**Ceiling-mounted SCARA robot arm**

**Who needs it**
- Builders of small assembly and packing machines, whose floor and table are already full. The robot hangs over the work.

**What it must do**
- Reach every point of a circle of 350 mm radius, its centre included. Both arm joints swing ±225°.
- Lift stroke 150 mm; tool roll ±720°.
- Carry 4 kg, gripper included, with a roll inertia of up to 0.04 kg m². Press down with 100 N.
- Speeds, each axis moving alone: arm joints 675°/s, lift 1,300 mm/s, roll 2,600°/s.
- Repeat a position within ±0.02 mm.
- Hold its load when power fails or the stop is pressed, and let someone lower it by hand afterwards.

**What it fits**
- Frame: two rails, 142 mm apart, with free space above. M6 threads in two rows 160 mm apart, three to a row at 95 mm pitch. Each row has a 6 mm locating pin, 40 mm from its middle thread.
- Grippers that clamp on a 16 mm h7 shaft, 30 mm long, with an 11 mm bore.
- Our present controller, which contains the servo drives (220 V) and gives 24 V, also after a stop. One power and one signal cable, 11 mm thick.
- User lines to the outer arm: 15 wires, one network line, two 6 mm and one 4 mm air tubes.

**Limits**
- At most 18.5 kg without cables.
- Folded, with the tool raised: at most 200 mm wide and 800 mm high.
- No cable or hose outside the arms between frame and outer arm.
- Indoors, dry, no washing down.

**Business**
- 800 a year.
- A middle-priced product: cost matters, but not before accuracy.

## Design

**Reaching the centre of the circle**

Only two equal arms fold back onto the shoulder's axis. Arms of 200 and 150 mm would also reach 350, but leave a hole 100 mm across. So both are 175 mm, and the outer arm must pass under the inner one with its quill raised.

That sets the height. The raised quill stands 200 mm over the outer arm's seam, and its cover 211. The first arm's underside lies 216 mm over the seam, which leaves 3.5 mm between cover and access plate. A tube 169 mm long bridges the drop at the elbow. It is Ø88, with a flat 25 mm from its axis, because a full round would run into the roll motor and the lift motor's plugs.

**Loads at full stretch**

The links come to about 6.5 kg for the first arm and 6.9 kg for the second. With 4.3 kg of quill and load, the inertia about the shoulder is 6.5 × 0.10² + 6.9 × 0.24² + 4.3 × 0.35² = 1.0 kg m², without the rotors. The shoulder's peak of 127 N m then gives at most 128 rad/s², and full speed in about 0.1 s at best.

That acceleration also tilts the joint, since the masses hang low. With the quill down, and the load's centre no lower than its tip, it is 193 N × 0.55 m + 212 N × 0.25 m = 159 N m at the first arm's top face. At full speed the masses also pull outward, with 209 and 230 N, which adds 172 N m at right angles: 235 N m together.

**Shoulder and elbow: no backlash, and a way through**

A planetary gearbox with one arc minute of play would let the tool move 0.10 mm at 350 mm, where ±0.02 is allowed. Strain-wave reducers avoid this, and their crossed-roller bearings carry the arm. A motor on the joint's axis would be simplest, but would block the only way for cables. So the reducers are hollow, and each motor stands beside its joint and drives by a 1:1 belt.

- Shoulder: size 25, 50:1, 400 W. Rated 1.27 × 50 × 0.75, or just over 47 N m; the reducer limits the peak to 127.
- Elbow: size 20, 50:1, 200 W. Rated 24 N m, peak 73. Holding the arm stretched while the shoulder accelerates takes 193 N × 0.175 m + 212 N × 0.065 m = 48 N m.
- Speed: 675°/s is 112.5 rpm, or 5,625 rpm at the motors, which turn at up to 6,000.
- Belts: the shoulder's peak pulls 3.4 N m / 22.9 mm = 148 N, and 15 mm of belt may pull 300.

Twelve M4 screws on a 77 mm circle hold the shoulder's reducer, each with 275 N of friction to supply at the peak.

**Lift and roll on one shaft**

A separate screw and guide would need a second column beside the quill. A hollow ball screw spline, Ø16 with a lead of 16 mm, does both jobs in one. One nut lifts and the other turns; the lift motor follows the roll so that the height stays put.

The 100 W lift motor gives 0.32 × 1.22 × 2π / 0.016 × 0.85 = 130 N continuously. Holding 4.3 kg takes 42 N, and pressing 100. At 1,300 mm/s it turns at 5,958 rpm.

Roll needs about 12:1. In one stage, with an 18-tooth pinion, the wheel would be 204 mm across, in an arm 124 mm wide. Two stages of 18:62 give 11.9:1. The drive limits the peak to 11 N m, which brings 0.04 kg m² to full speed in 0.17 s. The second belt then pulls 11 N m / 29.6 mm = 372 N of the 400 that its 20 mm allow. The first pulls about 117 N sideways, too much for a small motor's shaft, so its pinion has a shaft and two bearings of its own, and a bellows coupling passes only torque.

**The first arm resists twist**

A sideways push of 100 N at the lowered tip acts 524 mm below the middle of the first arm, and twists it with 52 N m. An open channel would be soft in twist, so the arm is a closed box, 120 × 60 mm, with a floor of 14, a roof of 10 and sides of 8. The two large openings, one in the floor and one in the roof, are staggered, so that a closed ring remains between them, though the roof is open over 150 mm. The section is constant, so it is extruded in 6061-T6, sawn and milled. Both joints' seats are bored in one set-up.

**Processes at 800 a year**

- Second arm: a deep shell with posts and pads inside, sand-cast in A356 and milled. A die-casting tool is hard to repay at this number.
- Base box and elbow tube: extruded, with their screw ports in the section.
- Neck, sleeves and tube flange: turned. Bearing blocks and motor saddles: milled.
- Housings, end caps and hood: moulded in ABS, the tower cover in PC-ABS, all with 2.5 mm walls and draft.
- Panels, motor plates and brackets: laser-cut, some bent. Box flange, access plate, gland panel and user panel are aluminium, the rest steel.

Motors, reducers, quill unit, brake, belts, bearings and plugs are bought.

**Lines through two turning joints**

A hose outside the arms is ruled out. One harness runs through a 24 mm sleeve in the shoulder and along the first arm; a second goes down a 22 mm sleeve and the elbow tube. They are plugged together on a shelf under the hood, so either can be changed alone. Each is clamped untwisted at mid-range, which shares the twist: 225° either way. The elbow's lines are about 323 mm long between clips, so they twist by 700° a metre. Catalogue torsion cable allows about 360, and the tube gives no more length. The shoulder's lines, free over 280 mm or more, twist by up to 800. At about twice the catalogue's figure, these harnesses are wearing parts at best. The buyer has still to be asked whether that will do; if not, they need cable rated for 800° a metre. They carry 220 V and the earth, so the controller must count each joint's swings, and stop the robot when its harness is due for a change. Whether the present one can do so is to be checked, and a twisting test must still set the number.

**Holding the load without power**

At the lift motor, 42 N is 42 × 16 / 2π / 1.22 = 88 N mm, and the spring-applied brake holds 500. A button under the outer arm releases it, on a supply that stays live after a stop. When the mains fail, the button is dead too. So the brake also needs a hand lever, in reach from outside, that springs back. The roll has no brake, however: the load also tries to screw the quill down through the held nut, and only the drag of the roll drive prevents that. It takes 42 × 16 / 2π / 11.9 = 9 N mm at the roll motor. Drag is too little to trust over someone's hands, so the roll motor needs a spring-applied brake as well, which costs mass and a higher cover; whether that still comes off under the elbow is to be checked.

**Assembly and service**

The shoulder is built onto the mounting plate from both sides, and the first arm is bolted to it through the opening in its floor. The second arm is built on a bench, with drives, quill, harness and cover, and then hung under the first. The elbow's motor and belt go in through the roof, followed by guard, shelf, plugs and hood. The base box closes last. For service, with the elbow stretched and the quill down, the tower cover lifts 60 mm and comes off forward.

**Check against the brief**

- Reach, centre, swings, stroke and roll range: met by geometry, with two arms of 175 mm, ±225°, 150 mm and ±720°. The quill has 3 mm of overtravel and a rubber bumper at each end. Shoulder and elbow have no hard stops; the controller alone limits them to ±225°. A fault could drive an arm on into someone or tear its 220 V lines, so each joint needs a hard stop that allows a little over 450° in all, its strength worked out for full speed.
- 4 kg: the drives have the torque, with 130 N at the lift for 42, but the bearings aren't shown to carry it. The tilting load on the reducers' bearings and the spline nut must be worked out against their catalogues, and then tested; the shoulder's bearing lies about 70 mm over the arm's top face, which adds to its moment. This may limit the acceleration with the arm stretched and the quill down.
- Roll inertia and 100 N press: met, with 11 N m and 130 N.
- Speeds, each axis alone: met by the motors, the lift with under 1 % in hand. The lift's screw nut then turns at 4,875 rpm, to be checked against the quill unit's limit. The shoulder's reducer turns at 5,625 rpm, just over the 5,600 or so that catalogues allow for this size with grease: its maker must agree to that, or the reducer or its lubricant must change. Full lift and full roll together can ask 6,490 rpm of the lift motor, so whenever the roll turns too, the controller must keep the lift to 1,190 mm/s, which asks at most 5,984.
- Repeatability: to be tested. The first arm alone is estimated to give 0.22 mm for 100 N sideways, not counting the spanner notch in its roof.
- Load held without power: met by the lift's brake, missed at the roll, whose drag is to be tested, and not relied on. Lowering by hand: met after a stop, missed after a power failure.
- Mass: missed. The links add up to 5.9 + 6.5 + 6.9 + 0.3 = 19.6 kg, 1.1 over. Box flange, access plate, gland panel and user panel carry none of the arm's load and are aluminium; in steel they would add 0.3 kg. The lid, the other panels, the brackets and the motor plates must change from steel to aluminium too, which saves about 0.9 kg; the milled parts must give the rest, and what the new brake and stops add. Aluminium of the same thickness is only a third as stiff, so all that is changed or thinned must be checked for stiffness.
- Size: met, 175 mm wide of the 200 allowed, and 722.5 high of 800, over the cable glands.
- Frame: met, with six 6.6 mm holes at 95 and 160 mm, 6 mm pin holes 40 mm from the middle ones, and a box flange 140 mm wide between rails 142 apart.
- Gripper: met, by a quill end of 16 h7, 30 mm long, with an 11 mm bore.
- Controller cables and user lines: met, by two M20 glands for 11 mm cable, a 15-pole socket, an RJ45, and two 6 mm and one 4 mm air unions.
- No outside lines: met, as all run through sleeves, arm and tube; but harness life stays open, as said above.
- Dry indoor use: met; the quill has no bellows.
- Price: not costed, so a middle price isn't shown; parts and shop time must be added up.
- The casting has thick places at nose and pads that are hard to feed. The first one is to be cut open.

**Open points**
- Still missing from the model that follows: both brake changes, the higher cover, the joints' end stops and the other lighter parts.
- All of them hold up its release, and so do the sums for the bearings, the answers on reducer speed, screw nut speed and harnesses, the controller's count of swings and the twisting test, which gives it the number.

design.py (build123d, millimetres) builds the pieces and their assembly, and ends with product, the parts list, where each made piece names the folder of its shop programs. Its other words: bodies: what moves as one, the first standing still; joins: how the copies of a body hold; joints: a tree, each at 0 in the pose drawn; flexible: thin and springy; stops: copies that meet at the end of a range; couples: gears, screws, belts and cables; cables: drawn only; order: each copy with the way it comes from, and how far; show: about six seconds of the product at work; stands: false if it is held, hung or bolted down; mounted: what a wall, door or bench holds; yearly: how many are made in a year; spec: the ratings, loads, sizes and flows of such a product; drives: what moves each axis; tools: tool points with their payload; unit: two parts of one bought reducer or screw. Part 1 of 5:

FILE: design.py
"""Ceiling-mounted four-axis SCARA robot: 350 mm reach, 150 mm stroke, 4 kg payload."""

import functools
import math
from itertools import accumulate
from types import SimpleNamespace

from build123d import *


# ---- Axes and levels
ARM = 175  # shoulder to elbow, and elbow to quill
SWING, STROKE, ROLL = 225, 150, 720
STRETCHED = -180  # the middle of the elbow's range, from the folded pose
OVERTRAVEL = 3  # from each end of the stroke to its bumper
Z_TIP = 0  # raised quill
Z_SEAM = 128  # top of the second arm's body
Z_ARM = 344  # underside of the first arm
Z_PLATE = 491  # underside of the mounting plate

# ---- Shop sizes
LIGHT, THIN, THICK, HEAVY = 0.91, 1.52, 3.04, 4.76  # steel sheet; aluminium sheet of 1.5 and 3 serves for THIN and THICK
WALL, RIM_T, DRAFT = 2.5, 4, 1.5  # mouldings
FIT, PRESS = 0.04, 0.02  # a pilot is so much under its bore, and a pressed seat under its part
SLIP, UNDER = 0.03, 0.005  # a bore for a bought h6 or h7 part is so much over its size, and that part so much under
LEAD_IN = 0.5
RUN = 0.05  # play between the parts of a bought unit
PITCH = {3: 0.5, 4: 0.7, 5: 0.8, 6: 1.0, 7: 0.75, 8: 1.0, 10: 0.75, 12: 1.0, 14: 1.0, 15: 1.0, 20: 1.5}
CLEAR = {3: 3.4, 4: 4.5, 5: 5.5, 6: 6.6}
HEAD = {3: 5.5, 4: 7, 5: 8.5, 6: 10}
COUNTERBORE = {3: 6, 4: 7.6, 5: 9.5, 6: 11}
WASHER = {3: (7, 0.5), 4: (9, 0.8), 5: (10, 1)}
SINK_D = 6.8  # takes an ISO 10642 M3 head
DOWEL_D, DOWEL_L, DOWEL_DEPTH, DOWEL_SLIP = 4, 10, 6, 4.03  # a dowel is pressed into one piece, and slips into the other
SHORT_THREAD, THREAD, LONG_THREAD, DEEP_THREAD = 8.5, 9.5, 10.5, 12.5  # depths of blind threads
UP, DOWN, AFT, FORE, LEFT, RIGHT = (0, 0, 1), (0, 0, -1), (1, 0, 0), (-1, 0, 0), (0, 1, 0), (0, -1, 0)
BELOW = (Align.CENTER, Align.CENTER, Align.MAX)
ABOVE = (Align.CENTER, Align.CENTER, Align.MIN)


def polar(radius, angle, centre=(0, 0)):
    return (centre[0] + radius * math.cos(math.radians(angle)), centre[1] + radius * math.sin(math.radians(angle)))


def bolt_circle(diameter, count, start=0, centre=(0, 0)):
    return [polar(diameter / 2, start + 360 * k / count, centre) for k in range(count)]


def both(*spots):
    """Each spot, and its twin on the other side of the arm."""
    return [(x, side * y) for x, y in spots for side in (1, -1)]


def shifted(spots, by):
    return [(x + by[0], y + by[1]) for x, y in spots]


def belt_centres(length, small, large):
    """Distance between two 3 mm pitch pulleys with these numbers of teeth."""
    straight = length - BELT_PITCH * (small + large) / 2
    return (straight + math.sqrt(straight**2 - 2 * (BELT_PITCH * (large - small) / math.pi) ** 2)) / 4


def tip_radius(teeth):
    return round(teeth * BELT_PITCH / math.pi / 2 - PITCH_LINE, 2)


# ---- Reducers: hollow strain-wave units, sizes 25 and 20, with crossed-roller bearings; the smaller is of the large-bore series
SHOULDER = SimpleNamespace(outer=110, ring=25, spline=85, pilot=66, out_pilot=88, shaft=38, bore=29, shaft_top=20, screw=4, tap=10,
                           flange_circle=102, spline_circle=77, hub_circle=33.5, sleeve_circle=46, sleeve=(26, 24, 54, 86), pulley_bore=28)
ELBOW = SimpleNamespace(outer=90, ring=18, spline=70, pilot=52, out_pilot=70, shaft=35, bore=25, shaft_top=19, screw=3, tap=7,
                        flange_circle=84, spline_circle=62, hub_circle=30.5, sleeve_circle=41, sleeve=(24, 22, 47, 78), pulley_bore=25)
REDUCTION, REDUCER_SCREWS = 50, 12
SPLINE_H, OUT_PILOT_H, SLEEVE_FLANGE_T, SLEEVE_SPIGOT_H = 6, 3, 3, 2
MOUTH_WALL, MOUTH_H, MOUTH_R, MOUTH_SKIRT, MOUTH_PRESS = 4, 16, 3.5, 12, 0.08  # the bell-mouthed bush on each sleeve
# Its skirt is slit into fingers, whose square-backed bead snaps in under the sleeve's head. They bend by 1.1 %, and about 45 N pushes them on; 40 K of warmth takes 0.04 off the catch
FINGERS, FINGER_T, SLIT_W, SLIT_L = 8, 1.5, 3.175, 11.5
SNAP_CATCH, SNAP_PLAY, SNAP_BEAD = 0.35, 0.15, (1, 1.5)  # the head's height over the tube; end play; the bead's crest, from and to
SEAL_CORD, SEAL_GROOVE = 1.5, (2.1, 1.15)
for unit in (SHOULDER, ELBOW):
    unit.depth = SPLINE_H + unit.ring
    unit.register = unit.shaft + 1  # centres the sleeve in the output
    unit.spline_screws = bolt_circle(unit.spline_circle, REDUCER_SCREWS, 15)
    unit.flange_screws = bolt_circle(unit.flange_circle, REDUCER_SCREWS, 15)
    unit.hub_screws = bolt_circle(unit.hub_circle, 6)
    unit.sleeve_screws = bolt_circle(unit.sleeve_circle, 3)

# ---- Servo motors with absolute encoders, 60 and 40 mm flanges
LARGE = SimpleNamespace(side=60, flange=6.5, pilot=50, pilot_h=3, shaft=14, shaft_l=30, holes=bolt_circle(70, 4, 45), plug=10)
SMALL = SimpleNamespace(side=40, flange=5, pilot=30, pilot_h=2.5, shaft=8, shaft_l=25, holes=bolt_circle(46, 4, 45), plug=8)
LARGE.screws, SMALL.screws = LARGE.holes, SMALL.holes[1::2]
LENGTH_400, LENGTH_200, LENGTH_100 = 91, 72.5, 77.5
KEY_W, KEYWAY_TO, SHAFT_FLAT, PLUG_Y = 5, 9.3, 3.5, 5

# ---- Belt drives, 3GT
BELT_PITCH, PITCH_LINE, BELT_T = 3, 0.38, 1.3
GROOVE_R, GROOVE_DEPTH, GROOVE_EDGE = 0.92, 1.17, 0.25  # takes the round 3GT tooth, R0.85 and 1.14 high
JOINT_TEETH, JOINT_BELT, JOINT_BELT_W, JOINT_PULLEY_W = 48, 276, 15, 16
JOINT_CENTRES = belt_centres(JOINT_BELT, JOINT_TEETH, JOINT_TEETH)
JOINT_PULLEY_Z, PULLEY_RECESS, MOTOR_HUB_D, MOTOR_PULLEY_H, DISC_D = 3, 2, 24, 27, 50
WELL_D, WELL_DEPTH = 56, 4  # in the floor under each motor's pulley
LIFT_TEETH, NUT_TEETH, LIFT_BELT, LIFT_BELT_W = 36, 44, 339, 9
PINION_TEETH, WHEEL_TEETH, SPLINE_TEETH = 18, 62, 62
FIRST_BELT, FIRST_BELT_W, SECOND_BELT, SECOND_BELT_W = 234, 9, 267, 20

# ---- Mounting plate: six 6.6 holes, 95 x 95 x 160
PLATE_X, PLATE_W, PLATE_T = (-143, 63), 175, 15
MOUNT_HOLES = both(*[(-40 + 95 * k, 80) for k in (-1, 0, 1)])
MOUNT_BORE_H, LOCATING_D, LOCATING_HOLES = 6.5, 6, both((0, 80))
SPLINE_SEAT = 7.5  # metal under the heads of the shoulder reducer's screws
PLATE_EARTH, LUG_SHEET = (-34, -48), 0.8
Z_DECK = Z_PLATE + PLATE_T

# ---- Base box
BOX_X, BOX_L, BOX_W, BOX_H, BOX_CHAMFER, BOX_WALL, BOX_EDGE = -43, 152, 120, 184, 10, 3, 0.8
BOX_PORTS, BOX_PORT_R, ROOM_CHAMFER, LID_CHAMFER, LID_PLAY = both((66, 50), (-66, 50)), 4.5, 12, 8, 0.3
FLANGE_L, FLANGE_W, FLANGE_OPENING, FLANGE_CHAMFER = 174, 140, (140, 108), 15
FLANGE_SCREWS = both(*[(81.5 * k, 65) for k in (-1, 0, 1)])
Z_PANEL = Z_DECK + BOX_H
Z_LID = Z_PANEL - HEAVY  # the lid lies flush between the walls
GLAND_PANEL, GLAND_OPENING = (-39, 68, 76), (-39, 50, 72)  # middle along the box, length, width
USER_PANEL, USER_OPENING = (35, 76, 98), (37, 60, 78)
GLAND_SCREWS, USER_SCREWS = both((-68.5, 31), (-9.5, 31)), both((2, 43), (68.5, 43))
GLANDS, GLAND_HOLE, GLAND_CABLE = both((-29, 16.5)), 20.5, 11
BASE_PORTS = SimpleNamespace(air=[(58, -31), (34, -31)], small_air=(34, -12), signal=(38, 8), network=(38, 29), turn=0)
AIR = SimpleNamespace(tube=6, thread=12, flats=14, out=12, inside=16)
SMALL_AIR = SimpleNamespace(tube=4, thread=12, flats=14, out=8, inside=15)
SIGNAL_CUTOUT, SIGNAL_SCREWS, SIGNAL_DEPTH = (28.8, 11.4), 33.3, 11  # D-sub DA-15, mounted behind its panel
SIGNAL_SHELL, JACK_POST = (24.7, 7.9, 6.2), (4.75, 4.7)  # length, width, height; flats, height
NETWORK_CUTOUT, NETWORK_SCREWS, NETWORK_DEPTH = (16, 14), 27, 24  # RJ45
GLAND_EARTH, USER_EARTH, LID_EARTH, EARTH_STUD_L = (-41, 0), (16, -22), (2, 0), 12

# ---- Motor mounts of shoulder and elbow
SADDLE_X, SADDLE_W, SADDLE_H, SADDLE_GAP, SADDLE_BACK = (-43, 26), 86, 27, 62, -27
LUG_T, LUG_H, SADDLE_SEAT = 8, 8, 11
SADDLE_SCREWS, PLATE_SLOTS = both((-29, 37), (7, 37)), both((-18, 37), (18, 37))
MOTOR_PLATE_L, MOTOR_PLATE_T, SLOT_TRAVEL = 64, 6.35, 3
MOTOR_Z = SADDLE_H + MOTOR_PLATE_T
TENSION_Z = SADDLE_H + MOTOR_PLATE_T / 2

# ---- Harness clips and plugs
SHOULDER_CLIP, ELBOW_CLIP, LANE_CLIP, LEAD_CLIP = 22, 20, 16, 5  # bores; the elbow's harness has the same clip at both ends
CLIP_W, CLIP_T, CLIP_TAB, CLIP_EAR = 9, 2, 1.2, 4.5  # rubber-lined, DIN 3016
HEX_FLATS, HEX_MALE, HEX_FEMALE, CLIP_SPACER_L = 7, 5.5, 9, 25  # hexagon spacers, M4
NECK_HOLE, FOOT_HOLE, FOOT_HOLE_AT, BUSH_WALL = 32, 28, (5.5, 0), 1.5
POST_X, POST_W, POST_FOOT, POST_CLIP_Z, POST_H = -12, 30, 15.5, 112, 119  # the post stands beside the shoulder's belt
POST_ARM, POST_ARM_Z = (-55, -41), (80, 100, 170)  # its arm holds the power connector just under the lid: sides; root, knee and top
POST_Y = -SHOULDER_CLIP / 2 - CLIP_T - CLIP_SPACER_L
POST_CLIP = (-SHOULDER_CLIP / 2 - CLIP_T - CLIP_EAR, POST_CLIP_Z)
POST_SCREWS = [(POST_X + x, POST_Y - 11) for x in (-8, 8)]
CONNECTOR, CONNECTOR_AT, CONNECTOR_SCREWS = (32, 52, 10), (-59, 146), both((11, 10))  # length with the plug, height, depth
LANE_SPOTS = both((20, 27))
SHELF_X, SHELF_W, SHELF_GAP, SHELF_BRIDGE, SHELF_PILLARS = (-40, 33.5), 90, 50, 15, both((28, 16))  # about the elbow's axis
SHELF_LOBE = (-2, 10.5)  # the corner of the part that carries the inner socket
GUARD_PILLAR_L, SHELF_PILLAR_L = 25, 20  # the belt's guard lies between the two
GUARD_X, GUARD_TAIL, GUARD_W, GUARD_H, GUARD_HOLE, GUARD_STUDS = (-32, 27), (33, 42), 54, 23, 33, both((-27.5, 21))  # inside sizes; the tail's end and width
SHELF_CLIP, TONGUE_W, TONGUE_H = (-ELBOW_CLIP / 2 - CLIP_T - CLIP_EAR, 30), 11, 36
TONGUE_X = ELBOW_CLIP / 2 + CLIP_T - CLIP_TAB
SHELF_AIR = {"air 1": (-30.5, -35.5), "air 2": (-13.5, -35.5), "air 3": (3.5, -35.5)}
# Round plugs: coupling thread, panel thread, flats of the nut, coupling ring, length under the shelf. They pass the elbow's sleeve one by one, before the air tubes go in
M12 = SimpleNamespace(thread=12, mount=14, flats=16, ring=15, back=12)
M8 = SimpleNamespace(thread=8, mount=10, flats=12, ring=11, back=6)
SOCKET_LEVELS, SOCKET_NUT_H = (6.5, 8, 14), 2.5  # over the shelf's underside: end of the panel thread, floor of the insert, mouth
SOCKET_FLAT, SHELF_PLAY = 0.8, 0.15  # a flat on each panel thread lies against one in its hole, so that no socket turns with its nut or its plug
# The M12 sockets stand 22 apart, and 21 from an air union: a socket spanner, 22.3 across, goes over each nut with all its neighbours in place
SHELF_PLUGS = {
    "Power": SimpleNamespace(at=(8, 20.4), size=M12, top=54, keys=60, rating="S-coded, 3 poles and a leading earth, 630 V 12 A"),
    "Roll power": SimpleNamespace(at=(-30.5, 35.5), size=M12, top=54, keys=90, rating="K-coded, 4 poles and a leading earth, 630 V 12 A"),
    "Data": SimpleNamespace(at=(-8.5, 35.5), size=M12, top=48, keys=120, rating="A-coded, 12 poles, pins in the plug, screened, 30 V 1.5 A"),
    "User": SimpleNamespace(at=(24.5, 35), size=M12, top=48, keys=150, rating="A-coded, 17 poles, pins in the socket, 30 V 1.5 A"),
    "Ethernet": SimpleNamespace(at=(24.5, -35), size=M12, top=48, keys=180, rating="X-coded, 8 poles, screened, 50 V 0.5 A"),
    "Brake": SimpleNamespace(at=(24, 0), size=M8, top=38, keys=120, rating="3 poles, 60 V 3 A"),
}

# ---- Battery board and its bracket
BRACKET_Y, BRACKET_STEM, BRACKET_END, BRACKET_H, BRACKET_FOOT = 52, (-39.5, -18.5), 13, 164, 18
BRACKET_SCREWS = [(-34, 40), (-24, 40)]
BOARD_W, BOARD_H, BOARD_T, BOARD_AT, STANDOFF_D, STANDOFF_H = 46, 80, 1.6, (-10.5, 122), 4.2, 8
BOARD_HOLES = both((19, 36), (-19, 36))
BOARD_PLUGS = {"battery": (-5, 35), "spare": (5, 35), "signal": (0, 26), "lift": (-10, 17), "roll": (10, 17), "elbow": (-10, 8), "brake": (10, 8), "shoulder": (-10, -1), "supply": (10, -1)}
BATTERY_AT, BATTERY_SIZE, BATTERY_STUDS, STUD_L = (-53.5, 0), (16, 70, 3), both((0, 31)), 10  # it hangs under the gland panel, and comes up with it

# ---- Housings round the reducers: diameter at the flange, height, opening, flange diameter, screws
SHOULDER_HOUSING = SimpleNamespace(d=121, h=46, hole=100, flange=126, screws=both((52, 43), (-52, 43)))
ELBOW_HOUSING = SimpleNamespace(d=104, h=39, hole=94, flange=109, screws=both((44, 41), (-44, 41)))
HOUSING_EDGE, EAR_R = 2.5, 5.5

# ---- First arm and neck
ARM_X, ARM_W, ARM_H, ARM_R = (-65, 230), 120, 60, 6
ARM_FLOOR, ARM_ROOF, ARM_SIDE, ARM_LOBE = 14, 10, 8, (45, 14)  # the lobes under the roof: from the middle, height
ROOF_OPENING, ROOF_OPENING_R = (141, 138, 88), 12
SPANNER_NOTCH, SPANNER_NOTCH_R = (75, 30, 40), 7  # over the head of the tension screw, and under the hood's flange
FLOOR_OPENING = 84  # under the neck alone, so that the section is closed between the two openings
ACCESS_PLATE, ACCESS_SCREWS = (23, 132, 100), both((-36, 44), (82, 44))
ARM_EARTH = (-20, -31)
LAMP_AT, LAMP_D, LAMP_H, LAMP_THREAD, LAMP_HOLE = (-53, 0), 18, 18, 12, 12.3
ELBOW_SEAT = 6.7
CAP_EDGE, CAP_CROWN, CAP_SEAT, CAP_RECESS, CAP_SCREWS = 5, 11, 3.5, 9, both((22, 52), (-22, 52))
NECK_D, NECK_FLANGE_T = 97, 10
NECK_WEB, NECK_SPIGOT, NECK_SPIGOT_H, NECK_SCREWS, NECK_DOWEL = 14, 50, 4, bolt_circle(72, 6, 30), (36, 0)
Z_FLOOR, Z_ROOF = Z_ARM + ARM_FLOOR, Z_ARM + ARM_H
NECK_H = Z_PLATE - SHOULDER.depth - Z_ROOF
HOOD_X, HOOD_L, HOOD_W, HOOD_END_W, HOOD_R, HOOD_H, HOOD_CROWN = 139, 146, 103, 95, 10, 75, 4
HOOD_FLANGE, HOOD_SCREWS, HOOD_DRAFT = (164, 110), both((75, 49), (-75, 49)), 2

# ---- Elbow tube, about the elbow's axis
TUBE_D, TUBE_FLAT, FOOT_T, FOOT_X, FOOT_W = 88, 25, 9, 165, 86
TUBE_WALL, TUBE_RIB, TUBE_PORT_R, TUBE_PORT_ANGLES = 4, 9, 30, (30, 90, 132, 228, 270, 330)
TUBE_SCREWS, TUBE_DOWELS = [polar(TUBE_PORT_R, a) for a in TUBE_PORT_ANGLES], both((0, 39))
TUBE_FLANGE_D, TUBE_FLANGE_T, TUBE_FLANGE_BORE, TUBE_FLANGE_SEAT, TUBE_RECESS = 92, 14, 48, 5.3, OUT_PILOT_H + 0.5
FOOT_SCREWS, FOOT_SEAT = both(*[polar(48.5, a) for a in (48, 64, 80, 96)]), 4.8
FOOT_DOWELS = both(polar(46.5, 30))
Z_TUBE = Z_SEAM + FOOT_T
Z_TUBE_TOP = Z_ARM - ELBOW.depth - TUBE_FLANGE_T
TUBE_L = Z_TUBE_TOP - Z_TUBE

# ---- Second arm: lines from nose to tail, as (x from the quill, half width, height over the seam)
SEAM = [(-45, 0, 0), (-41, 16, 0), (-28, 32, 0), (0, 47, 0), (40, 58, 0), (90, 62, 0), (137, 61, 0), (175, 57, 0), (201, 49, 0), (218, 30, 0), (224, 0, 0)]
CREASE = [(-42, 0, -19), (-38, 15, -19), (-26, 29, -20), (0, 43, -22), (40, 52, -28), (90, 56, -35), (137, 56, -40), (175, 52, -41), (199, 44, -42), (216, 27, -42), (222, 0, -42)]
CHINE = [(-38, 0, -46), (-35, 14, -46), (-25, 27, -47), (0, 38, -50), (40, 43, -54), (90, 46, -57), (137, 47, -60), (175, 46, -61), (197, 40, -61), (213, 25, -61), (220, 0, -61)]
KEEL = [(-34, 0, -64), (-31, 13, -64), (-23, 24, -64), (0, 34, -64), (40, 31, -64), (90, 32, -64), (137, 39, -64), (175, 41, -64), (194, 35, -64), (210, 22, -64), (216, 0, -64)]
STATIONS = [0, *accumulate(math.dist(a, b) for a, b in zip(SEAM, SEAM[1:]))]
BODY_H, CHINE_STEP = -KEEL[0][2], (2, 0.7)
BELLY_PAD = (60, 27, 84, -57.5)  # middle, length, width, underside
COVER_SCREWS, COVER_SEAT = both((23, 43), (158, 49)), 24
COVER_GROOVES, GROOVE_W = [(23, 46, -28), (158, 52, -41)], 16
KEEL_NOTCHES, KEEL_NOTCH_W, KEEL_NOTCH_H = both((182, 43)), 5, 5
NUT_SCREWS, SPLINE_FLANGE_FLAT = both(polar(28, 27), polar(28, 103)), 24
OUTLET_X, OUTLET_R, OUTLET_FRONT, OUTLET_SCREWS = 174, 38, (113, 33), both((120, 26), (204, 17))
ARM_PORTS = SimpleNamespace(air=[(184, -3), (177, -20)], small_air=(184, 16), signal=(150, 0), network=(169, 8), turn=90)
BUTTON_AT, BUTTON_THREAD = (191, -17), 7
# A post on the outlet plate carries the elbow's lower clip, just under the hole in the tube's foot, and the second arm's earth screw
OUTLET_POST, OUTLET_POST_H, OUTLET_POST_SCREWS, FOOT_CLIP_Z, POST_EARTH_Z = (7.938, 19.05), 58.5, both((0, 5)), 54, 40  # flat bar
OUTLET_POST_AT = (ARM + FOOT_HOLE_AT[0] + ELBOW_CLIP / 2 + CLIP_T + CLIP_EAR, OUTLET_POST[1] / 2 - TONGUE_X)
# The body's inside
ROOM_TOP = [(-36, 0, 3), (-33, 14, 3), (-25, 25, 3), (0, 38, 3), (40, 51, 3), (90, 56, 3), (137, 55, 3), (175, 46, 3), (197, 36, 3), (211, 22, 3), (216, 0, 3)]
ROOM_WAIST = [(-34.5, 0, -36), (-31.5, 13.5, -36), (-23, 25, -36), (0, 35.5, -36), (40, 43, -36), (90, 50, -36), (137, 50, -36), (175, 43, -36), (196, 34, -36), (209, 21, -36), (214, 0, -36)]
ROOM_FLOOR = [(-30, 0, -58), (-27, 11, -58), (-21, 20, -58), (0, 29, -58), (40, 32, -58), (90, 34, -58), (137, 39, -58), (175, 38, -58), (194, 32, -58), (207, 19, -58), (212, 0, -58)]
LEDGES = [(-40, 52, 35), (38, 52, 28), (146, 230, 40)]  # from, to, half width of the room between them
NOSE_BLOCK, NOSE_TOP, POST_R, PAD_R, PAD_Z, PAD_STOCK, SPOT_CORNER, CAST_DRAFT = 35, -42, 6.5, 6.5, -34, 1.5, 5.5, 1.2
PAD_SPOTS = [(62.5, 106, 29, 50), (62.5, 80.5, -50, -29), (131, 162, 15, 38.5)]  # x and y, from and to: milled flat over the whole travel of the holder and the roll motor's plate
BELT_RELIEF, BELT_RELIEF_DEPTH = (28, 62, -34.5, -20), 4  # where the lift belt crosses a ledge
OPENING_R, OPENING_FRONT, OPENING_H = 30.5, (143, 20.5), 8

COVER_RIM = SEAM[:7] + [(148, 48, 0), (148, 0, 0)]
COVER_WAIST = [(-42, 0, 38), (-38, 15, 38), (-27, 30, 40), (0, 45, 46), (40, 56, 57), (90, 60, 68), (136, 59, 74), (146, 47, 74), (146, 0, 74)]
COVER_EDGE = [(-41, 0, 66), (-37, 14, 67), (-26, 28, 71), (0, 39, 81), (40, 48, 94), (90, 51, 104), (135, 49, 111), (145, 38, 113), (145, 0, 114)]
TOWER_ANGLES = (0, 24, 48, 78, 112, 138, 155, 163, 180)
TOWER_FOOT = (68, 69, 73, 83, 95, 100, 102, 103, 103)
TOWER_FLARE = (0.4, 1, 2, 4, 6, 8, 9, 9, 9)
TOWER_X, TOWER_TOP, TOWER_CROWN = 9, 206, 5
TOWER_LONG, TOWER_WIDE, TOWER_LEAN = 35, 26, (0.1, 0.045)
APRON = [(134, 44), (162, 44), (164, 46), (164, 58), (134, 60)]
NOTCH_W, NOTCH_H = 88, 42  # the cover's back passes over the motors by this notch, which a plate on the tube closes
BACK_PLATE_W, BACK_PLATE_Z, BACK_SCREWS, BACK_THREAD = 87, (0.5, 46), [(y, 32) for _, y in both(polar(TUBE_PORT_R, TUBE_PORT_ANGLES[2]))], 6.5
BOSS_R, INSERT_D, INSERT_L, PILLAR_L, PILLAR_FLATS = 4.6, 5, 6, 65, 6

# ---- Quill: ball screw spline 16 x 16, with a 16 h7 tool end
QUILL_D, QUILL_BORE, QUILL_LEAD, TOOL_END, TOOL_FLAT = 16, 11, 16, 30, (10, 1)
TOOL_SEAT = 3  # a 90 degree cone for the tool's set screw, a quarter turn from the flat
COLLAR_D, COLLAR_H, BUMPER_D, BUMPER_BORE, BUMPER_T = 30, 10, 25, 17, 5
COLLAR_SEAT = 0.8  # the collar's set screws stand so deep in the quill
QUILL_THREAD, QUILL_NUT_D, QUILL_NUT_H = 15, 25, 7  # a shaft nut on the upper end keeps quill and load from falling out
NUT_RING, NUT_FLANGE, SPLINE_NOSE, SPLINE_FLANGE_T, NUT_SEAT = 48, 64, 40, 10, 4
Z_KEEL, Z_NOSE = Z_SEAM - BODY_H, 42
Z_COLLAR = Z_TIP + TOOL_END
Z_UPPER_STOP = Z_COLLAR + COLLAR_H + BUMPER_T + OVERTRAVEL  # the floor of a recess in the spline nut's nose
# Lift and roll drives, with heights over the seam
SPLINE_NUT_D, SPLINE_NUT_TOP = 36, -32
SCREW_NUT_D, SCREW_NUT_Z, SCREW_NUT_L, SCREW_RING_L, SCREW_FLANGE_T = 32, -6, 40, 21, 6
SPLINE_PULLEY = SimpleNamespace(teeth=SPLINE_TEETH, width=22, face=22, boss=0, pilot=SPLINE_NUT_D, recess=3, seat=7, m=4, screws=bolt_circle(27, 6))
NUT_PULLEY = SimpleNamespace(teeth=NUT_TEETH, width=22.5, face=12.5, boss=37, pilot=SCREW_NUT_D, recess=17, seat=2.3, m=3, screws=bolt_circle(25, 6))
QUILL_PULLEY_BORE = 17
Z_UPPER_BUMPER = Z_SEAM + SCREW_NUT_Z + SCREW_NUT_L + STROKE + OVERTRAVEL
Z_QUILL_NUT = Z_UPPER_BUMPER + BUMPER_T
QUILL_L = Z_QUILL_NUT + QUILL_NUT_H + 1 - Z_TIP
NUT_BRACKET_R, NUT_BRACKET_T, NUT_BRACKET_END, CHANNEL_W, CHANNEL_H = 35, 27, 52, 50, 13
NUT_BRACKET_SCREWS, NUT_BRACKET_DOWELS, SCREW_RING_SCREWS = both((9, 39), (47, 41)), both((39, 40)), bolt_circle(56, 6, 30)
LIFT_Z = 12  # the motor's plate stands on pillars, so that its belt runs 3 over the idler's cap
JACK_Y, JACK_Z, JACK_LUG, TAB_X, TAB_W, TAB_H = -15, 14, (8, 16, 31), 62, 16, 24
LIFT_AT = (math.sqrt(belt_centres(LIFT_BELT, LIFT_TEETH, NUT_TEETH) ** 2 - 24**2), -24)
LIFT_POSTS = [(84, -51), (135, -47), (135, -10)]
HUB_SQUARE, HUB_H, HUB_D = 19, 9, 24
BRAKE_D, BRAKE_H, BRAKE_FLANGE_T, SPACER_D, SPACER_BORE, SPACER_L = 40, 18, 6.5, 7, 4.2, 14.2
BRAKE_SCREWS = bolt_circle(46, 3, 60)
IDLER_AT = (belt_centres(SECOND_BELT, PINION_TEETH, SPLINE_TEETH), 0)
ROLL_AT = (IDLER_AT[0] + math.sqrt(belt_centres(FIRST_BELT, PINION_TEETH, WHEEL_TEETH) ** 2 - 22**2), 22)
HOLDER_SCREWS, ROLL_PADS, ROLL_PLATE_FRONT = both((0, 42.5)), [(91, 42.5), (147, 29)], 96
ROLL_TRAVEL = (-2, 3.5)  # the plate follows the holder's 1.5, and then has 2 for its own belt
# The idler's pinion runs between its two bearings: the lower lies in the holder, the upper in the cap
HOLDER_W, HOLDER_EAR, HOLDER_EAR_T, HOLDER_CHEEK, HOLDER_BELLY, CHEEK_BACK, HOLDER_LIP = 28, 15, 8, (18, 28), 25, 4, 19.5
HOLDER_LEVELS = (-10, -3, 23)  # underside, the belt's channel and the cheeks' top, over the pads
BEARING_CAP_T, BEARING_CAP_SCREWS, BEARING_CAP_DOWELS = 8.5, both((-8.5, 23)), both((0, 23))
EAR_JACKS, PLATE_JACK, PLATE_JACK_THREAD, JACK_HEAD = [(y, HOLDER_EAR_T / 2) for y in (35, -35)], (22, HEAVY / 2), 16, 2.8  # one screw in each ear tensions the second belt, and then one in a cheek the first
BEARING_D, BEARING_W, BEARING_SEAT, WAVE_WASHER = 22, 7, 22.01, (16.5, 21.8, 1)  # the seats are H7, and the journals m5
RACEWAY_W, RACEWAY_DEPTH = 2.5, 0.7
LOWER_BEARING = SimpleNamespace(name="608", bore=8, races=(12.5, 13.1), z=-43)
UPPER_BEARING = SimpleNamespace(name="627", bore=7, races=(11.8, 12.4), z=-12)
WHEEL_Z, WHEEL_W, WHEEL_BORE, WHEEL_SCREWS = -55, 10, 10, bolt_circle(18, 3)
IDLER_FLANGE, IDLER_FLANGE_T, IDLER_SHOULDER, IDLER_FLAT, IDLER_FLAT_L, JOURNAL_PRESS = 26, 4, 11, 3.6, 24.5, 0.008
IDLER_Z = WHEEL_Z + WHEEL_W - IDLER_FLANGE_T
IDLER_L = UPPER_BEARING.z + BEARING_W - IDLER_Z
# The first roll belt pulls 117 N sideways, more than a 40 mm motor's shaft may bear. So its pinion runs in two 608 bearings of its own, and the motor turns it through a coupling
PINION_HOUSING_H, PINION_HOUSING_CORNER, PINION_NOSE, PINION_NOSE_L, PILOT_DEPTH = 50, 2, 29.8, 13.5, 3
COUPLING_ROOM, COUPLING_FLOOR, KEY_HOLE = 24, 10, 4.5
PINION_BEARINGS, PINION_SHAFT_Z, PINION_FLAT_L = (-11.5, -0.5), (-26.5, 22), 12  # heights over the plate
CIRCLIP, CIRCLIP_GROOVE = (18.4, 1), (23, 1.1)  # bore and thickness; diameter and width, DIN 472
CIRCLIP_Z = PINION_BEARINGS[1] + BEARING_W + WAVE_WASHER[2]
COUPLING_D, COUPLING_L, COUPLING_HUB, COUPLING_Z = 19, 30, 10, 11
COUPLING_GRIPS = (COUPLING_HUB / 2, COUPLING_L - COUPLING_HUB / 2)
# Flanged pinions. A hub lies against its bearing's inner ring or the shoulder of its motor's shaft, clear of the case; each set screw has its height, its way and the radius on which it bears
LIFT_PINION = SimpleNamespace(teeth=LIFT_TEETH, width=10, boss=0, hub=3, hub_d=10, grips=[(6, AFT, SHAFT_FLAT), (6, LEFT, SMALL.shaft / 2)])
ROLL_PINION = SimpleNamespace(teeth=PINION_TEETH, width=10, boss=0, hub=3, hub_d=IDLER_SHOULDER, grips=[(3.5, AFT, SHAFT_FLAT), (8.5, AFT, SHAFT_FLAT)])
IDLER_PINION = SimpleNamespace(teeth=PINION_TEETH, width=21, boss=0.5, hub=0.5, hub_d=IDLER_SHOULDER, grips=[(8, AFT, IDLER_FLAT), (15, AFT, IDLER_FLAT)])
LIFT_PINION_Z = HEAVY - SMALL.pilot_h - LIFT_PINION.hub - LIFT_PINION.width - 2  # from the underside of the motor's plate


# ======== Features


def seat(spot, level, out=UP):
    """The place of a hole or screw on a face that looks along out. The spot is (x, y), (y, z) or (x, z)."""
    a, b = spot
    origin = (a, b, level) if out[2] else (level, a, b) if out[0] else (a, level, b)
    return Location(Plane(origin, x_dir=LEFT if out[0] else AFT, z_dir=out))


def seats(spots, level, out=UP):
    return [seat(spot, level, out) for spot in spots]


def drilled(spots, level, d, depth, out=UP):
    with Locations(*seats(spots, level, out)):
        Cylinder(d / 2, depth, align=BELOW, mode=Mode.SUBTRACT)


def hollowed(spots, level, section, out=UP):
    """Holes of this half section, given as (radius, height over the face)."""
    cutter = Solid.revolve(Face(Wire.make_polygon([(r, 0, z) for r, z in section])), 360, Axis.Z)
    with Locations(*seats(spots, level, out)):
        add(cutter, mode=Mode.SUBTRACT)


def core_depth(m, depth):
    return depth + 2.5 * PITCH[m]


def point(d):
    return d / 2 / math.tan(math.radians(70))


def tapped(spots, level, m, depth, out=UP):
    """Blind threads, each in its deeper core hole."""
    core, deep = m - PITCH[m], core_depth(m, depth)
    hollowed(spots, level, [(0, 0), (m / 2, 0), (m / 2, -depth), (core / 2, -depth), (core / 2, -deep), (0, -deep - point(core))], out)


def dowelled(spots, level, depth, out=UP, d=DOWEL_D - PRESS):
    """Blind reamed holes."""
    r, core, deep = d / 2, DOWEL_D - 0.2, depth + 0.7
    hollowed(spots, level, [(0, 0), (r, 0), (r, -depth), (core / 2, -depth), (core / 2, -deep), (0, -deep - point(core))], out)


def counterbored(spots, level, m, depth, through, out=UP):
    drilled(spots, level, CLEAR[m], through, out)
    drilled(spots, level, COUNTERBORE[m], depth, out)


def countersunk(spots, level, through, out=UP):
    r = CLEAR[3] / 2
    hollowed(spots, level, [(0, 0), (SINK_D / 2, 0), (r, r - SINK_D / 2), (r, -through), (0, -through)], out)


def seated(spot, level, d, depth, out=UP):
    """A bore with its lead-in."""
    hollowed([spot], level, [(0, 0), (d / 2 + LEAD_IN, 0), (d / 2, -LEAD_IN), (d / 2, -depth), (0, -depth)], out)


def half_section(points):
    with BuildSketch(Plane.XZ) as section:
        Polygon(*points, align=None)
    return section.sketch


def tube_section(bore, outside, z0, z1):
    return [(bore / 2, z0), (outside / 2, z0), (outside / 2, z1), (bore / 2, z1)]


def hexagon(flats, level=0):
    with BuildSketch(Plane.XY.offset(level)) as section:
        RegularPolygon(flats / 2, 6, major_radius=False)
    return section.sketch


def window(size, radius):
    """A rounded rectangle on the arm's middle line: its middle, length and width."""
    with BuildSketch() as outline:
        with Locations((size[0], 0)):
            RectangleRounded(size[1], size[2], radius)
    return outline.sketch


def patch(bounds, radius):
    """A rounded rectangle: x from and to, y from and to."""
    x0, x1, y0, y1 = bounds
    return Pos(0, (y0 + y1) / 2) * window(((x0 + x1) / 2, x1 - x0, y1 - y0), radius)


def turned_hexagon(flats, z0, z1):
    """A hexagon with its corners turned off at the top."""
    with BuildPart() as prism:
        revolve(half_section([(0, z0), (flats, z0), (flats * 0.6, z1 - flats * 0.07), (flats * 0.48, z1), (0, z1)]), Axis.Z)
        extrude(hexagon(flats, z0), z1 - z0, mode=Mode.INTERSECT)
    return prism.part


def chamfered(length, width, corner):
    with BuildSketch() as outline:
        Rectangle(length, width)
        chamfer(outline.vertices(), corner)
    return outline.sketch


def round_outline(corners):
    """A closed outline through corners (x, y, radius)."""
    with BuildSketch() as outline:
        Polygon(*[c[:2] for c in corners], align=None)
        for x, y, radius in corners:
            if radius:
                fillet(outline.vertices().sort_by_distance((x, y, 0))[0], radius)
    return outline.sketch


@functools.cache
def toothed(teeth):
    """The section of 3GT pulley bar: round grooves with rounded entries."""
    tip = tip_radius(teeth)
    with BuildSketch() as section:
        Circle(tip)
        with PolarLocations(tip - GROOVE_DEPTH + GROOVE_R, teeth):
            Circle(GROOVE_R, mode=Mode.SUBTRACT)
        fillet(section.vertices().filter_by(lambda v: math.hypot(v.X, v.Y) > tip - 0.01), GROOVE_EDGE)
    return section.sketch


def mirrored(line):
    return [(x, -y, z) for x, y, z in line]


def inset(line, by, drop=0.0):
    """A half line moved inward and down."""
    ring, moved = mirrored(line[1:2]) + list(line) + mirrored(line[-2:-1]), []
    for a, p, b in zip(ring, ring[1:], ring[2:]):
        u, v = (Vector(n[0] - m[0], n[1] - m[1]).normalized() for m, n in ((a, p), (p, b)))
        t = (u + v).normalized()
        moved.append((p[0] + by * t.Y / t.dot(u), p[1] - by * t.X / t.dot(u), p[2] - drop))
    return moved


def body_line(line):
    """A closed line round the second arm, from its left half."""
    length = STATIONS[-1]
    half = Edge.make_spline(line, tangents=[(0, length, 0), (0, -length, 0)], parameters=[s / length for s in STATIONS], scale=False)
    return Wire([half, half.mirror(Plane.XZ)])


def skinned(*bands):
    """A solid lofted band by band: smooth within a band, creased from one to the next."""
    faces = [face for band in bands for face in Shell.make_loft(band).faces()]
    return Solid(Shell([Face(bands[0][0]), *faces, Face(bands[-1][-1])])).fix()


def port_screws(ports, name):
    """The two fixing holes of the signal or the network socket."""
    at, span = (ports.signal, SIGNAL_SCREWS) if name == "signal" else (ports.network, NETWORK_SCREWS)
    return bolt_circle(span, 2, ports.turn, at)


def port_cutouts(ports):
    """Holes for the user's air, signal and network lines."""
    with BuildSketch() as cutouts:
        with Locations(*ports.air, ports.small_air):
            Circle(AIR.thread / 2 + 0.15)
        for at, size in ((ports.signal, SIGNAL_CUTOUT), (ports.network, NETWORK_CUTOUT)):
            with Locations(at):
                RectangleRounded(*size, 1, rotation=ports.turn)
        with Locations(ports.signal):
            SlotCenterToCenter(SIGNAL_SCREWS, 3.2, rotation=ports.turn)
        with Locations(*port_screws(ports, "network")):
            Circle(CLEAR[3] / 2)
    return cutouts.sketch


# ======== Base


def flange_groove():
    """The box's flange lies flush in this groove."""
    with BuildSketch() as groove:
        with Locations((BOX_X, 0)):
            RectangleRounded(FLANGE_L + 1, FLANGE_W + 1, 5.5)
            add(chamfered(FLANGE_OPENING[0] - 2, FLANGE_OPENING[1] - 2, FLANGE_CHAMFER - 0.5), mode=Mode.SUBTRACT)
    return groove.sketch


def plate_outline():
    return window((sum(PLATE_X) / 2, PLATE_X[1] - PLATE_X[0], PLATE_W), 2)


def deck_screws():
    return shifted(SADDLE_SCREWS, (-JOINT_CENTRES, 0))


def make_mounting_plate():
    with BuildPart() as plate:
        extrude(plate_outline(), PLATE_T)
        extrude(Pos(0, 0, PLATE_T) * flange_groove(), -THICK, mode=Mode.SUBTRACT)
        seated((0, 0), 0, SHOULDER.pilot, PLATE_T, DOWN)
        counterbored(MOUNT_HOLES, 0, 6, MOUNT_BORE_H, PLATE_T, DOWN)
        drilled(LOCATING_HOLES, PLATE_T, LOCATING_D, PLATE_T)
        counterbored(SHOULDER.spline_screws, PLATE_T, 4, PLATE_T - SPLINE_SEAT, PLATE_T)
        drilled([(-JOINT_CENTRES, 0)], PLATE_T, WELL_D, WELL_DEPTH)
        tapped(deck_screws() + POST_SCREWS + BRACKET_SCREWS + [PLATE_EARTH], PLATE_T, 4, LONG_THREAD)
        tapped(shifted(FLANGE_SCREWS, (BOX_X, 0)), PLATE_T - THICK, 4, SHORT_THREAD)
        tapped(SHOULDER_HOUSING.screws, 0, 4, SHORT_THREAD, DOWN)
    return plate.part


def box_section():
    with BuildSketch() as room:
        Rectangle(BOX_L - 2 * BOX_WALL, BOX_W - 2 * BOX_WALL)
        with Locations(*BOX_PORTS):
            Circle(BOX_PORT_R, mode=Mode.SUBTRACT)
        add(chamfered(BOX_L - 2 * BOX_WALL, BOX_W - 2 * BOX_WALL, ROOM_CHAMFER), mode=Mode.INTERSECT)
    with BuildSketch() as section:
        add(chamfered(BOX_L, BOX_W, BOX_CHAMFER))
        fillet(section.vertices(), 2)
        add(room.sketch, mode=Mode.SUBTRACT)
    return section.sketch


def lid_outline(play=0.0):
    with BuildSketch() as outline:
        add(chamfered(BOX_L - 2 * (BOX_WALL - play), BOX_W - 2 * (BOX_WALL - play), LID_CHAMFER + play / 2))
        fillet(outline.vertices(), 5 + play)
    return outline.sketch


def make_base_box():
    with BuildPart() as box:
        extrude(box_section(), BOX_H)
        chamfer(box.faces().sort_by(Axis.Z)[-1].outer_wire().edges(), BOX_EDGE)
        extrude(Pos(0, 0, BOX_H) * lid_outline(LID_PLAY), -HEAVY, mode=Mode.SUBTRACT)
        tapped(BOX_PORTS, BOX_H - HEAVY, 3, SHORT_THREAD)
        tapped(BOX_PORTS, 0, 3, SHORT_THREAD, DOWN)
    return box.part


def box_flange_blank():
    with BuildSketch() as blank:
        RectangleRounded(FLANGE_L, FLANGE_W, 5)
        add(chamfered(*FLANGE_OPENING, FLANGE_CHAMFER), mode=Mode.SUBTRACT)
        with Locations(*FLANGE_SCREWS):
            Circle(CLEAR[4] / 2, mode=Mode.SUBTRACT)
    return blank.sketch


def make_box_flange():
    with BuildPart() as flange:
        extrude(box_flange_blank(), THICK)
        countersunk(BOX_PORTS, 0, THICK, DOWN)
    return flange.part


def box_lid_blank():
    with BuildSketch() as blank:
        add(lid_outline())
        add([window(GLAND_OPENING, 8), window(USER_OPENING, 8)], mode=Mode.SUBTRACT)
    return blank.sketch


def make_box_lid():
    with BuildPart() as lid:
        extrude(box_lid_blank(), HEAVY)
        countersunk(BOX_PORTS, HEAVY, HEAVY)
        drilled(GLAND_SCREWS + USER_SCREWS + [LID_EARTH], HEAVY, 4, HEAVY)
    return lid.part


def make_gland_panel():
    with BuildPart() as panel:
        extrude(window(GLAND_PANEL, 3), THIN)
        drilled(GLANDS, THIN, GLAND_HOLE, THIN)
        drilled(GLAND_SCREWS, THIN, CLEAR[4], THIN)
        drilled(shifted(BATTERY_STUDS, BATTERY_AT), THIN, 3, THIN)
        drilled([GLAND_EARTH], THIN, 4, THIN)
    return panel.part


def make_user_panel():
    with BuildPart() as panel:
        extrude(window(USER_PANEL, 3), THIN)
        extrude(port_cutouts(BASE_PORTS), THIN, mode=Mode.SUBTRACT)
        drilled(USER_SCREWS, THIN, CLEAR[4], THIN)
        drilled([USER_EARTH], THIN, 4, THIN)
    return panel.part


def bracket_upright():
    (a, b), low = BRACKET_STEM, BOARD_AT[1] - BOARD_H / 2
    return [(a, 2 * THICK, 0), (b, 2 * THICK, 0), (b, low - 20, 3), (BRACKET_END, low - 2, 3), (BRACKET_END, BRACKET_H, 3), (a, BRACKET_H, 3)]

def make_board_bracket():
    a, b = BRACKET_STEM
    with BuildPart() as bracket:
        with BuildSketch(Plane.YZ.offset(a)):
            with Locations((BRACKET_Y - 2 * THICK, 2 * THICK)):
                Circle(2 * THICK)
                Circle(THICK, mode=Mode.SUBTRACT)
                Rectangle(2 * THICK, 2 * THICK, align=(Align.MIN, Align.MAX), mode=Mode.INTERSECT)
            with Locations((BRACKET_Y - BRACKET_FOOT, 0)):
                Rectangle(BRACKET_FOOT - 2 * THICK, THICK, align=Align.MIN)
        extrude(amount=b - a)
        extrude(Plane.XZ.offset(-BRACKET_Y) * round_outline(bracket_upright()), THICK, dir=RIGHT)
        drilled(BRACKET_SCREWS, THICK, CLEAR[4], THICK)
        drilled(shifted(BOARD_HOLES, BOARD_AT), BRACKET_Y, STANDOFF_D, THICK, LEFT)
    return bracket.part


def post_upright():
    a, b, (front, back), (root, knee, top) = POST_X - POST_W / 2, POST_X + POST_W / 2, POST_ARM, POST_ARM_Z
    return [(a, 2 * THICK, 0), (b, 2 * THICK, 0), (b, POST_H, 3), (back, POST_H, 3), (back, top, 3), (front, top, 3), (front, knee, 3), (a, root, 3)]


def make_harness_post():
    """Carries the shoulder's upper clip and the power connector."""
    with BuildPart() as post:
        with BuildSketch(Plane.YZ.offset(POST_X)):
            with Locations((POST_Y - 2 * THICK, 2 * THICK)):
                Circle(2 * THICK)
                Circle(THICK, mode=Mode.SUBTRACT)
                Rectangle(2 * THICK, 2 * THICK, align=(Align.MIN, Align.MAX), mode=Mode.INTERSECT)
            with Locations((POST_Y - POST_FOOT, 0)):
                Rectangle(POST_FOOT - 2 * THICK, THICK, align=Align.MIN)
        extrude(amount=POST_W / 2, both=True)
        extrude(Plane.XZ.offset(-POST_Y) * round_outline(post_upright()), THICK, dir=RIGHT)
        drilled(POST_SCREWS, THICK, CLEAR[4], THICK)
        drilled(shifted(CONNECTOR_SCREWS, CONNECTOR_AT), POST_Y, 3, THICK, LEFT)
        drilled([POST_CLIP], POST_Y, CLEAR[4], THICK, LEFT)
    return post.part


def make_battery_board():
    with BuildPart() as board:
        extrude(window((0, BOARD_W, BOARD_H), 2), BOARD_T)
        drilled(BOARD_HOLES, BOARD_T, 3.2, BOARD_T)
    return board.part


# ======== Pieces that shoulder and elbow have alike


def housing_form(size, wall=0.0):
    """The cup that hangs from z = 0; with a wall, the room in it."""
    top, slope = size.d / 2 - wall, math.tan(math.radians(DRAFT))
    with BuildPart() as form:
        Cone(top - slope * (size.h - wall), top, size.h - wall, align=BELOW)
        chamfer(form.edges().sort_by(Axis.Z)[0], HOUSING_EDGE - 0.6 * wall)
    return form.part


def housing_outside(size):
    with BuildPart() as outside:
        with BuildSketch() as flange:
            Circle(size.flange / 2)
            for x, y in size.screws[:2]:
                SlotCenterToCenter(2 * math.hypot(x, y), 2 * EAR_R, rotation=math.degrees(math.atan2(y, x)))
            fillet(flange.vertices().filter_by(lambda v: abs(math.hypot(v.X, v.Y) - size.flange / 2) < 0.01), 2)
        extrude(amount=RIM_T, dir=DOWN, taper=DRAFT)
        add(housing_form(size))
        fillet(outside.edges(Select.NEW), 1)
        drilled(size.screws, 0, CLEAR[4], RIM_T)
    return outside.part


def housing_room(size):
    with BuildPart() as room:
        add(housing_form(size, WALL))
        with Locations((0, 0, -size.h)):
            Cylinder(size.hole / 2, WALL + 1, align=ABOVE)
    return room.part


def housing(size):
    with BuildPart() as cup:
        add(housing_outside(size))
        add(housing_room(size), mode=Mode.SUBTRACT)
    return cup.part


def make_shoulder_housing():
    return housing(SHOULDER_HOUSING)


def make_elbow_housing():
    return housing(ELBOW_HOUSING)


def sleeve_section(unit):
    outside, bore, flange, length = unit.sleeve
    r, t, spigot, h, edge = bore / 2, SLEEVE_FLANGE_T, (unit.register - FIT) / 2, SLEEVE_SPIGOT_H, 0.25
    head, under = outside / 2 + SNAP_CATCH, length - MOUTH_SKIRT + SNAP_BEAD[1] + SNAP_PLAY
    return [(r + 2, -t), (flange / 2, -t), (flange / 2, 0), (spigot, 0), (spigot, h - LEAD_IN), (spigot - LEAD_IN, h), (outside / 2, h),
            (outside / 2, under), (head, under), (head, length - edge), (head - edge, length), (r + edge, length), (r, length - edge), (r, 2 - t)]


def sleeve(unit):
    """Turns with the reducer's output, and keeps the harness off the fast input shaft. Its spigot centres it, and its head holds the bush."""
    with BuildPart() as liner:
        revolve(half_section(sleeve_section(unit)), Axis.Z)
        drilled(unit.sleeve_screws, -SLEEVE_FLANGE_T, CLEAR[3], SLEEVE_FLANGE_T, DOWN)
    return liner.part


def make_shoulder_sleeve():
    return sleeve(SHOULDER)


def make_elbow_sleeve():
    return sleeve(ELBOW)


def mouth_section(unit):
    """A bush's outside, and its inside from the skirt's end: lead-in, bead, the groove that takes the sleeve's head, shoulder and bore."""
    (tube, bore), (start, end) = unit.sleeve[:2], SNAP_BEAD
    r, bead, groove = bore / 2, (tube - MOUTH_PRESS) / 2, (tube + FIT) / 2 + SNAP_CATCH
    outside = [(groove + FINGER_T, 0), (groove + FINGER_T, MOUTH_SKIRT), (r + MOUTH_WALL, MOUTH_SKIRT), (r + MOUTH_WALL, MOUTH_H)]
    inside = [(bead + LEAD_IN, 0), (bead, start), (bead, end), (groove, end), (groove, MOUTH_SKIRT), (r, MOUTH_SKIRT), (r, MOUTH_H)]
    return outside, inside


def sleeve_bush(unit):
    """Snaps over the sleeve's upper end, so that the lines bear on a round, slippery mouth where it turns under them."""
    outside, inside = mouth_section(unit)
    with BuildPart() as bush:
        revolve(half_section(outside + inside[::-1]), Axis.Z)
        fillet(bush.faces().sort_by(Axis.Z)[-1].inner_wires()[0].edges(), MOUTH_R)
        with PolarLocations(unit.sleeve[0] / 2, FINGERS):
            Box(2 * MOUTH_WALL, SLIT_W, SLIT_L, align=ABOVE, mode=Mode.SUBTRACT)
    return bush.part


def make_shoulder_sleeve_bush():
    return sleeve_bush(SHOULDER)


def make_elbow_sleeve_bush():
    return sleeve_bush(ELBOW)


def reducer_pulley(unit):
    with BuildPart() as pulley:
        extrude(toothed(JOINT_TEETH), JOINT_PULLEY_W, dir=UP)
        drilled([(0, 0)], JOINT_PULLEY_W, unit.pulley_bore, JOINT_PULLEY_W)
        seated((0, 0), 0, unit.shaft, PULLEY_RECESS, DOWN)
        drilled(unit.hub_screws, JOINT_PULLEY_W, CLEAR[3], JOINT_PULLEY_W - PULLEY_RECESS)
    return pulley.part


def make_shoulder_pulley():
    return reducer_pulley(SHOULDER)


def make_elbow_pulley():
    return reducer_pulley(ELBOW)


def pulley_flange(unit):
    """Guides the belt's upper edge."""
    with BuildPart() as flange:
        revolve(half_section(tube_section(unit.pulley_bore, DISC_D, 0, THIN)), Axis.Z)
        drilled(unit.hub_screws, THIN, CLEAR[3], THIN)
    return flange.part


def make_shoulder_pulley_flange():
    return pulley_flange(SHOULDER)


def make_elbow_pulley_flange():
    return pulley_flange(ELBOW)


def make_motor_pulley_flange():
    """Holds the pulley on the shaft, and guides the belt's lower edge."""
    with BuildPart() as flange:
        revolve(half_section(tube_section(CLEAR[5], DISC_D, 0, THICK)), Axis.Z)
    return flange.part


def saddle_outline():
    (back, front), w, gap = SADDLE_X, SADDLE_W / 2, SADDLE_GAP / 2
    return round_outline([(back, -w, 4), (front, -w, 2), (front, -gap, 2), (SADDLE_BACK, -gap, 8), (SADDLE_BACK, gap, 8), (front, gap, 2), (front, w, 2), (back, w, 4)])


def make_motor_saddle():
    with BuildPart() as saddle:
        extrude(saddle_outline(), SADDLE_H + LUG_H)
        with Locations((SADDLE_X[0] + LUG_T, 0, SADDLE_H)):
            Box(SADDLE_W, SADDLE_W, LUG_H, align=(Align.MIN, Align.CENTER, Align.MIN), mode=Mode.SUBTRACT)
        counterbored(SADDLE_SCREWS, SADDLE_H, 4, SADDLE_H - SADDLE_SEAT, SADDLE_H)
        tapped(PLATE_SLOTS, SADDLE_H, 4, LONG_THREAD)
        drilled([(0, TENSION_Z)], SADDLE_X[0], CLEAR[4], LUG_T, FORE)
    return saddle.part


def motor_plate_blank():
    with BuildSketch() as blank:
        RectangleRounded(MOTOR_PLATE_L, SADDLE_W, 4)
        with Locations(*PLATE_SLOTS):
            SlotCenterToCenter(SLOT_TRAVEL, CLEAR[4], mode=Mode.SUBTRACT)
    return blank.sketch


def make_motor_plate():
    with BuildPart() as plate:
        extrude(motor_plate_blank(), MOTOR_PLATE_T)
        seated((0, 0), MOTOR_PLATE_T, LARGE.pilot + SLIP, MOTOR_PLATE_T)
        drilled(LARGE.screws, MOTOR_PLATE_T, 4, MOTOR_PLATE_T)
        drilled([(0, MOTOR_PLATE_T / 2)], -MOTOR_PLATE_L / 2, 4, MOTOR_PLATE_L / 2, FORE)
    return plate.part


# ======== First arm


def neck_section():
    spigot, bore, hole, flange, c = (NECK_SPIGOT - FIT) / 2, SHOULDER.out_pilot / 2, NECK_HOLE / 2, SHOULDER.outer / 2, LEAD_IN
    outside = [(spigot - c, -NECK_SPIGOT_H), (spigot, c - NECK_SPIGOT_H), (spigot, 0), (NECK_D / 2, 0), (NECK_D / 2, NECK_H - NECK_FLANGE_T), (flange, NECK_H - NECK_FLANGE_T), (flange, NECK_H)]
    inside = [(bore + c, NECK_H), (bore, NECK_H - c), (bore, NECK_WEB), (hole + 1, NECK_WEB), (hole, NECK_WEB - 1), (hole, 1 - NECK_SPIGOT_H), (hole + 1, -NECK_SPIGOT_H)]
    return outside + inside


def make_neck():
    with BuildPart() as neck:
        revolve(half_section(neck_section()), Axis.Z)
        drilled(SHOULDER.flange_screws, NECK_H, 4, NECK_FLANGE_T)
        drilled(NECK_SCREWS, NECK_WEB, 6, NECK_WEB)
        dowelled([NECK_DOWEL], 0, DOWEL_DEPTH, DOWN)
    return neck.part


def arm_room():
    side, (upper, lobe), roof = ARM_W / 2 - ARM_SIDE, ARM_LOBE, ARM_H - ARM_ROOF
    half = [(side, ARM_FLOOR, 2), (side, ARM_H - lobe, 2), (upper, ARM_H - lobe, 2), (upper, roof, 1)]
    return half + [(-y, z, r) for y, z, r in half[::-1]]


def floor_screws():
    return shifted(deck_screws() + SHELF_PILLARS + ELBOW_HOUSING.screws, (ARM, 0)) + ACCESS_SCREWS


def cap_screws():
    return [(y, ARM_H / 2 + z) for z, y in CAP_SCREWS]


def roof_opening():
    with BuildSketch() as opening:
        add([window(ROOF_OPENING, ROOF_OPENING_R), window(SPANNER_NOTCH, SPANNER_NOTCH_R)])
        fillet(opening.vertices().filter_by(lambda v: abs(abs(v.Y) - SPANNER_NOTCH[2] / 2) < 0.01).group_by(Axis.X)[-1], 2)
    return opening.sketch


def make_first_arm():
    with BuildPart() as arm:
        with BuildSketch(Plane.YZ.offset(ARM_X[0])):
            RectangleRounded(ARM_W, ARM_H, ARM_R, align=(Align.CENTER, Align.MIN))
            add(round_outline(arm_room()), mode=Mode.SUBTRACT)
        extrude(amount=ARM_X[1] - ARM_X[0])
        extrude(Pos(0, 0, ARM_H) * roof_opening(), -ARM_ROOF, mode=Mode.SUBTRACT)
        drilled([(0, 0)], ARM_FLOOR, FLOOR_OPENING, ARM_FLOOR)
        drilled([(ARM - JOINT_CENTRES, 0)], ARM_FLOOR, WELL_D, WELL_DEPTH)
        seated((0, 0), ARM_H, NECK_SPIGOT, ARM_ROOF)
        seated((ARM, 0), 0, ELBOW.pilot, ARM_FLOOR, DOWN)
        drilled(NECK_SCREWS, ARM_H, CLEAR[6], ARM_ROOF)
        drilled([NECK_DOWEL], ARM_H, DOWEL_SLIP, ARM_ROOF)
        drilled([ARM_EARTH, *LANE_SPOTS], ARM_H, 4, ARM_ROOF)
        counterbored(shifted(ELBOW.spline_screws, (ARM, 0)), ARM_FLOOR, 3, ARM_FLOOR - ELBOW_SEAT, ARM_FLOOR)
        drilled(floor_screws(), ARM_FLOOR, 4, ARM_FLOOR)
        drilled([LAMP_AT], ARM_FLOOR, LAMP_HOLE, ARM_FLOOR)
        tapped(shifted(HOOD_SCREWS, (HOOD_X, 0)), ARM_H, 4, SHORT_THREAD)
        tapped(cap_screws(), ARM_X[0], 4, SHORT_THREAD, FORE)
        tapped(cap_screws(), ARM_X[1], 4, SHORT_THREAD, AFT)
    return arm.part


def cap_form(wall=0.0):
    """The bowed cap, with x up the arm's end and z away from it; with a wall, the room in it."""
    sag = CAP_CROWN - CAP_EDGE
    radius = ((ARM_W / 2) ** 2 + sag**2) / (2 * sag)
    with BuildPart() as form:
        extrude(window((0, ARM_H - 2 * wall, ARM_W - 2 * wall), ARM_R - wall), CAP_CROWN + 1, taper=DRAFT)
        with Locations(Location((0, 0, CAP_CROWN - radius), (0, 90, 0))):
            Cylinder(radius - wall, 2 * ARM_H, mode=Mode.INTERSECT)
    return form.part


def cap_outside():
    hole, recess = CLEAR[4] / 2, CAP_RECESS / 2
    with BuildPart() as outside:
        add(cap_form())
        fillet(outside.faces().sort_by(Axis.Z)[-1].edges(), 1.5)
        hollowed(CAP_SCREWS, 0, [(0, 0), (hole, 0), (hole + 0.1, CAP_SEAT), (recess, CAP_SEAT), (recess + 0.2, CAP_CROWN), (0, CAP_CROWN)])
    return outside.part


def cap_room():
    with BuildPart() as room:
        add(cap_form(WALL))
        with Locations(*CAP_SCREWS):
            Cone(CAP_RECESS / 2 + 2, CAP_RECESS / 2 + 2.3, CAP_CROWN, align=ABOVE, mode=Mode.SUBTRACT)
    return room.solids().sort_by(SortBy.VOLUME)[-1]


def make_end_cap():
    with BuildPart() as cap:
        add(cap_outside())
        add(cap_room(), mode=Mode.SUBTRACT)
    return cap.part


def hood_line(z, by, size=1.0):
    half, end = HOOD_L / 2 - by, HOOD_END_W / 2 - by
    with BuildSketch() as plan:
        with BuildLine():
            ThreePointArc((-half, end), (0, HOOD_W / 2 - by), (half, end))
            Line((half, end), (half, -end))
            ThreePointArc((half, -end), (0, by - HOOD_W / 2), (-half, -end))
            Line((-half, -end), (-half, end))
        make_face()
        fillet(plan.vertices(), max(HOOD_R - by, 2))
    return Pos(0, 0, z) * plan.face().outer_wire().scale(size)
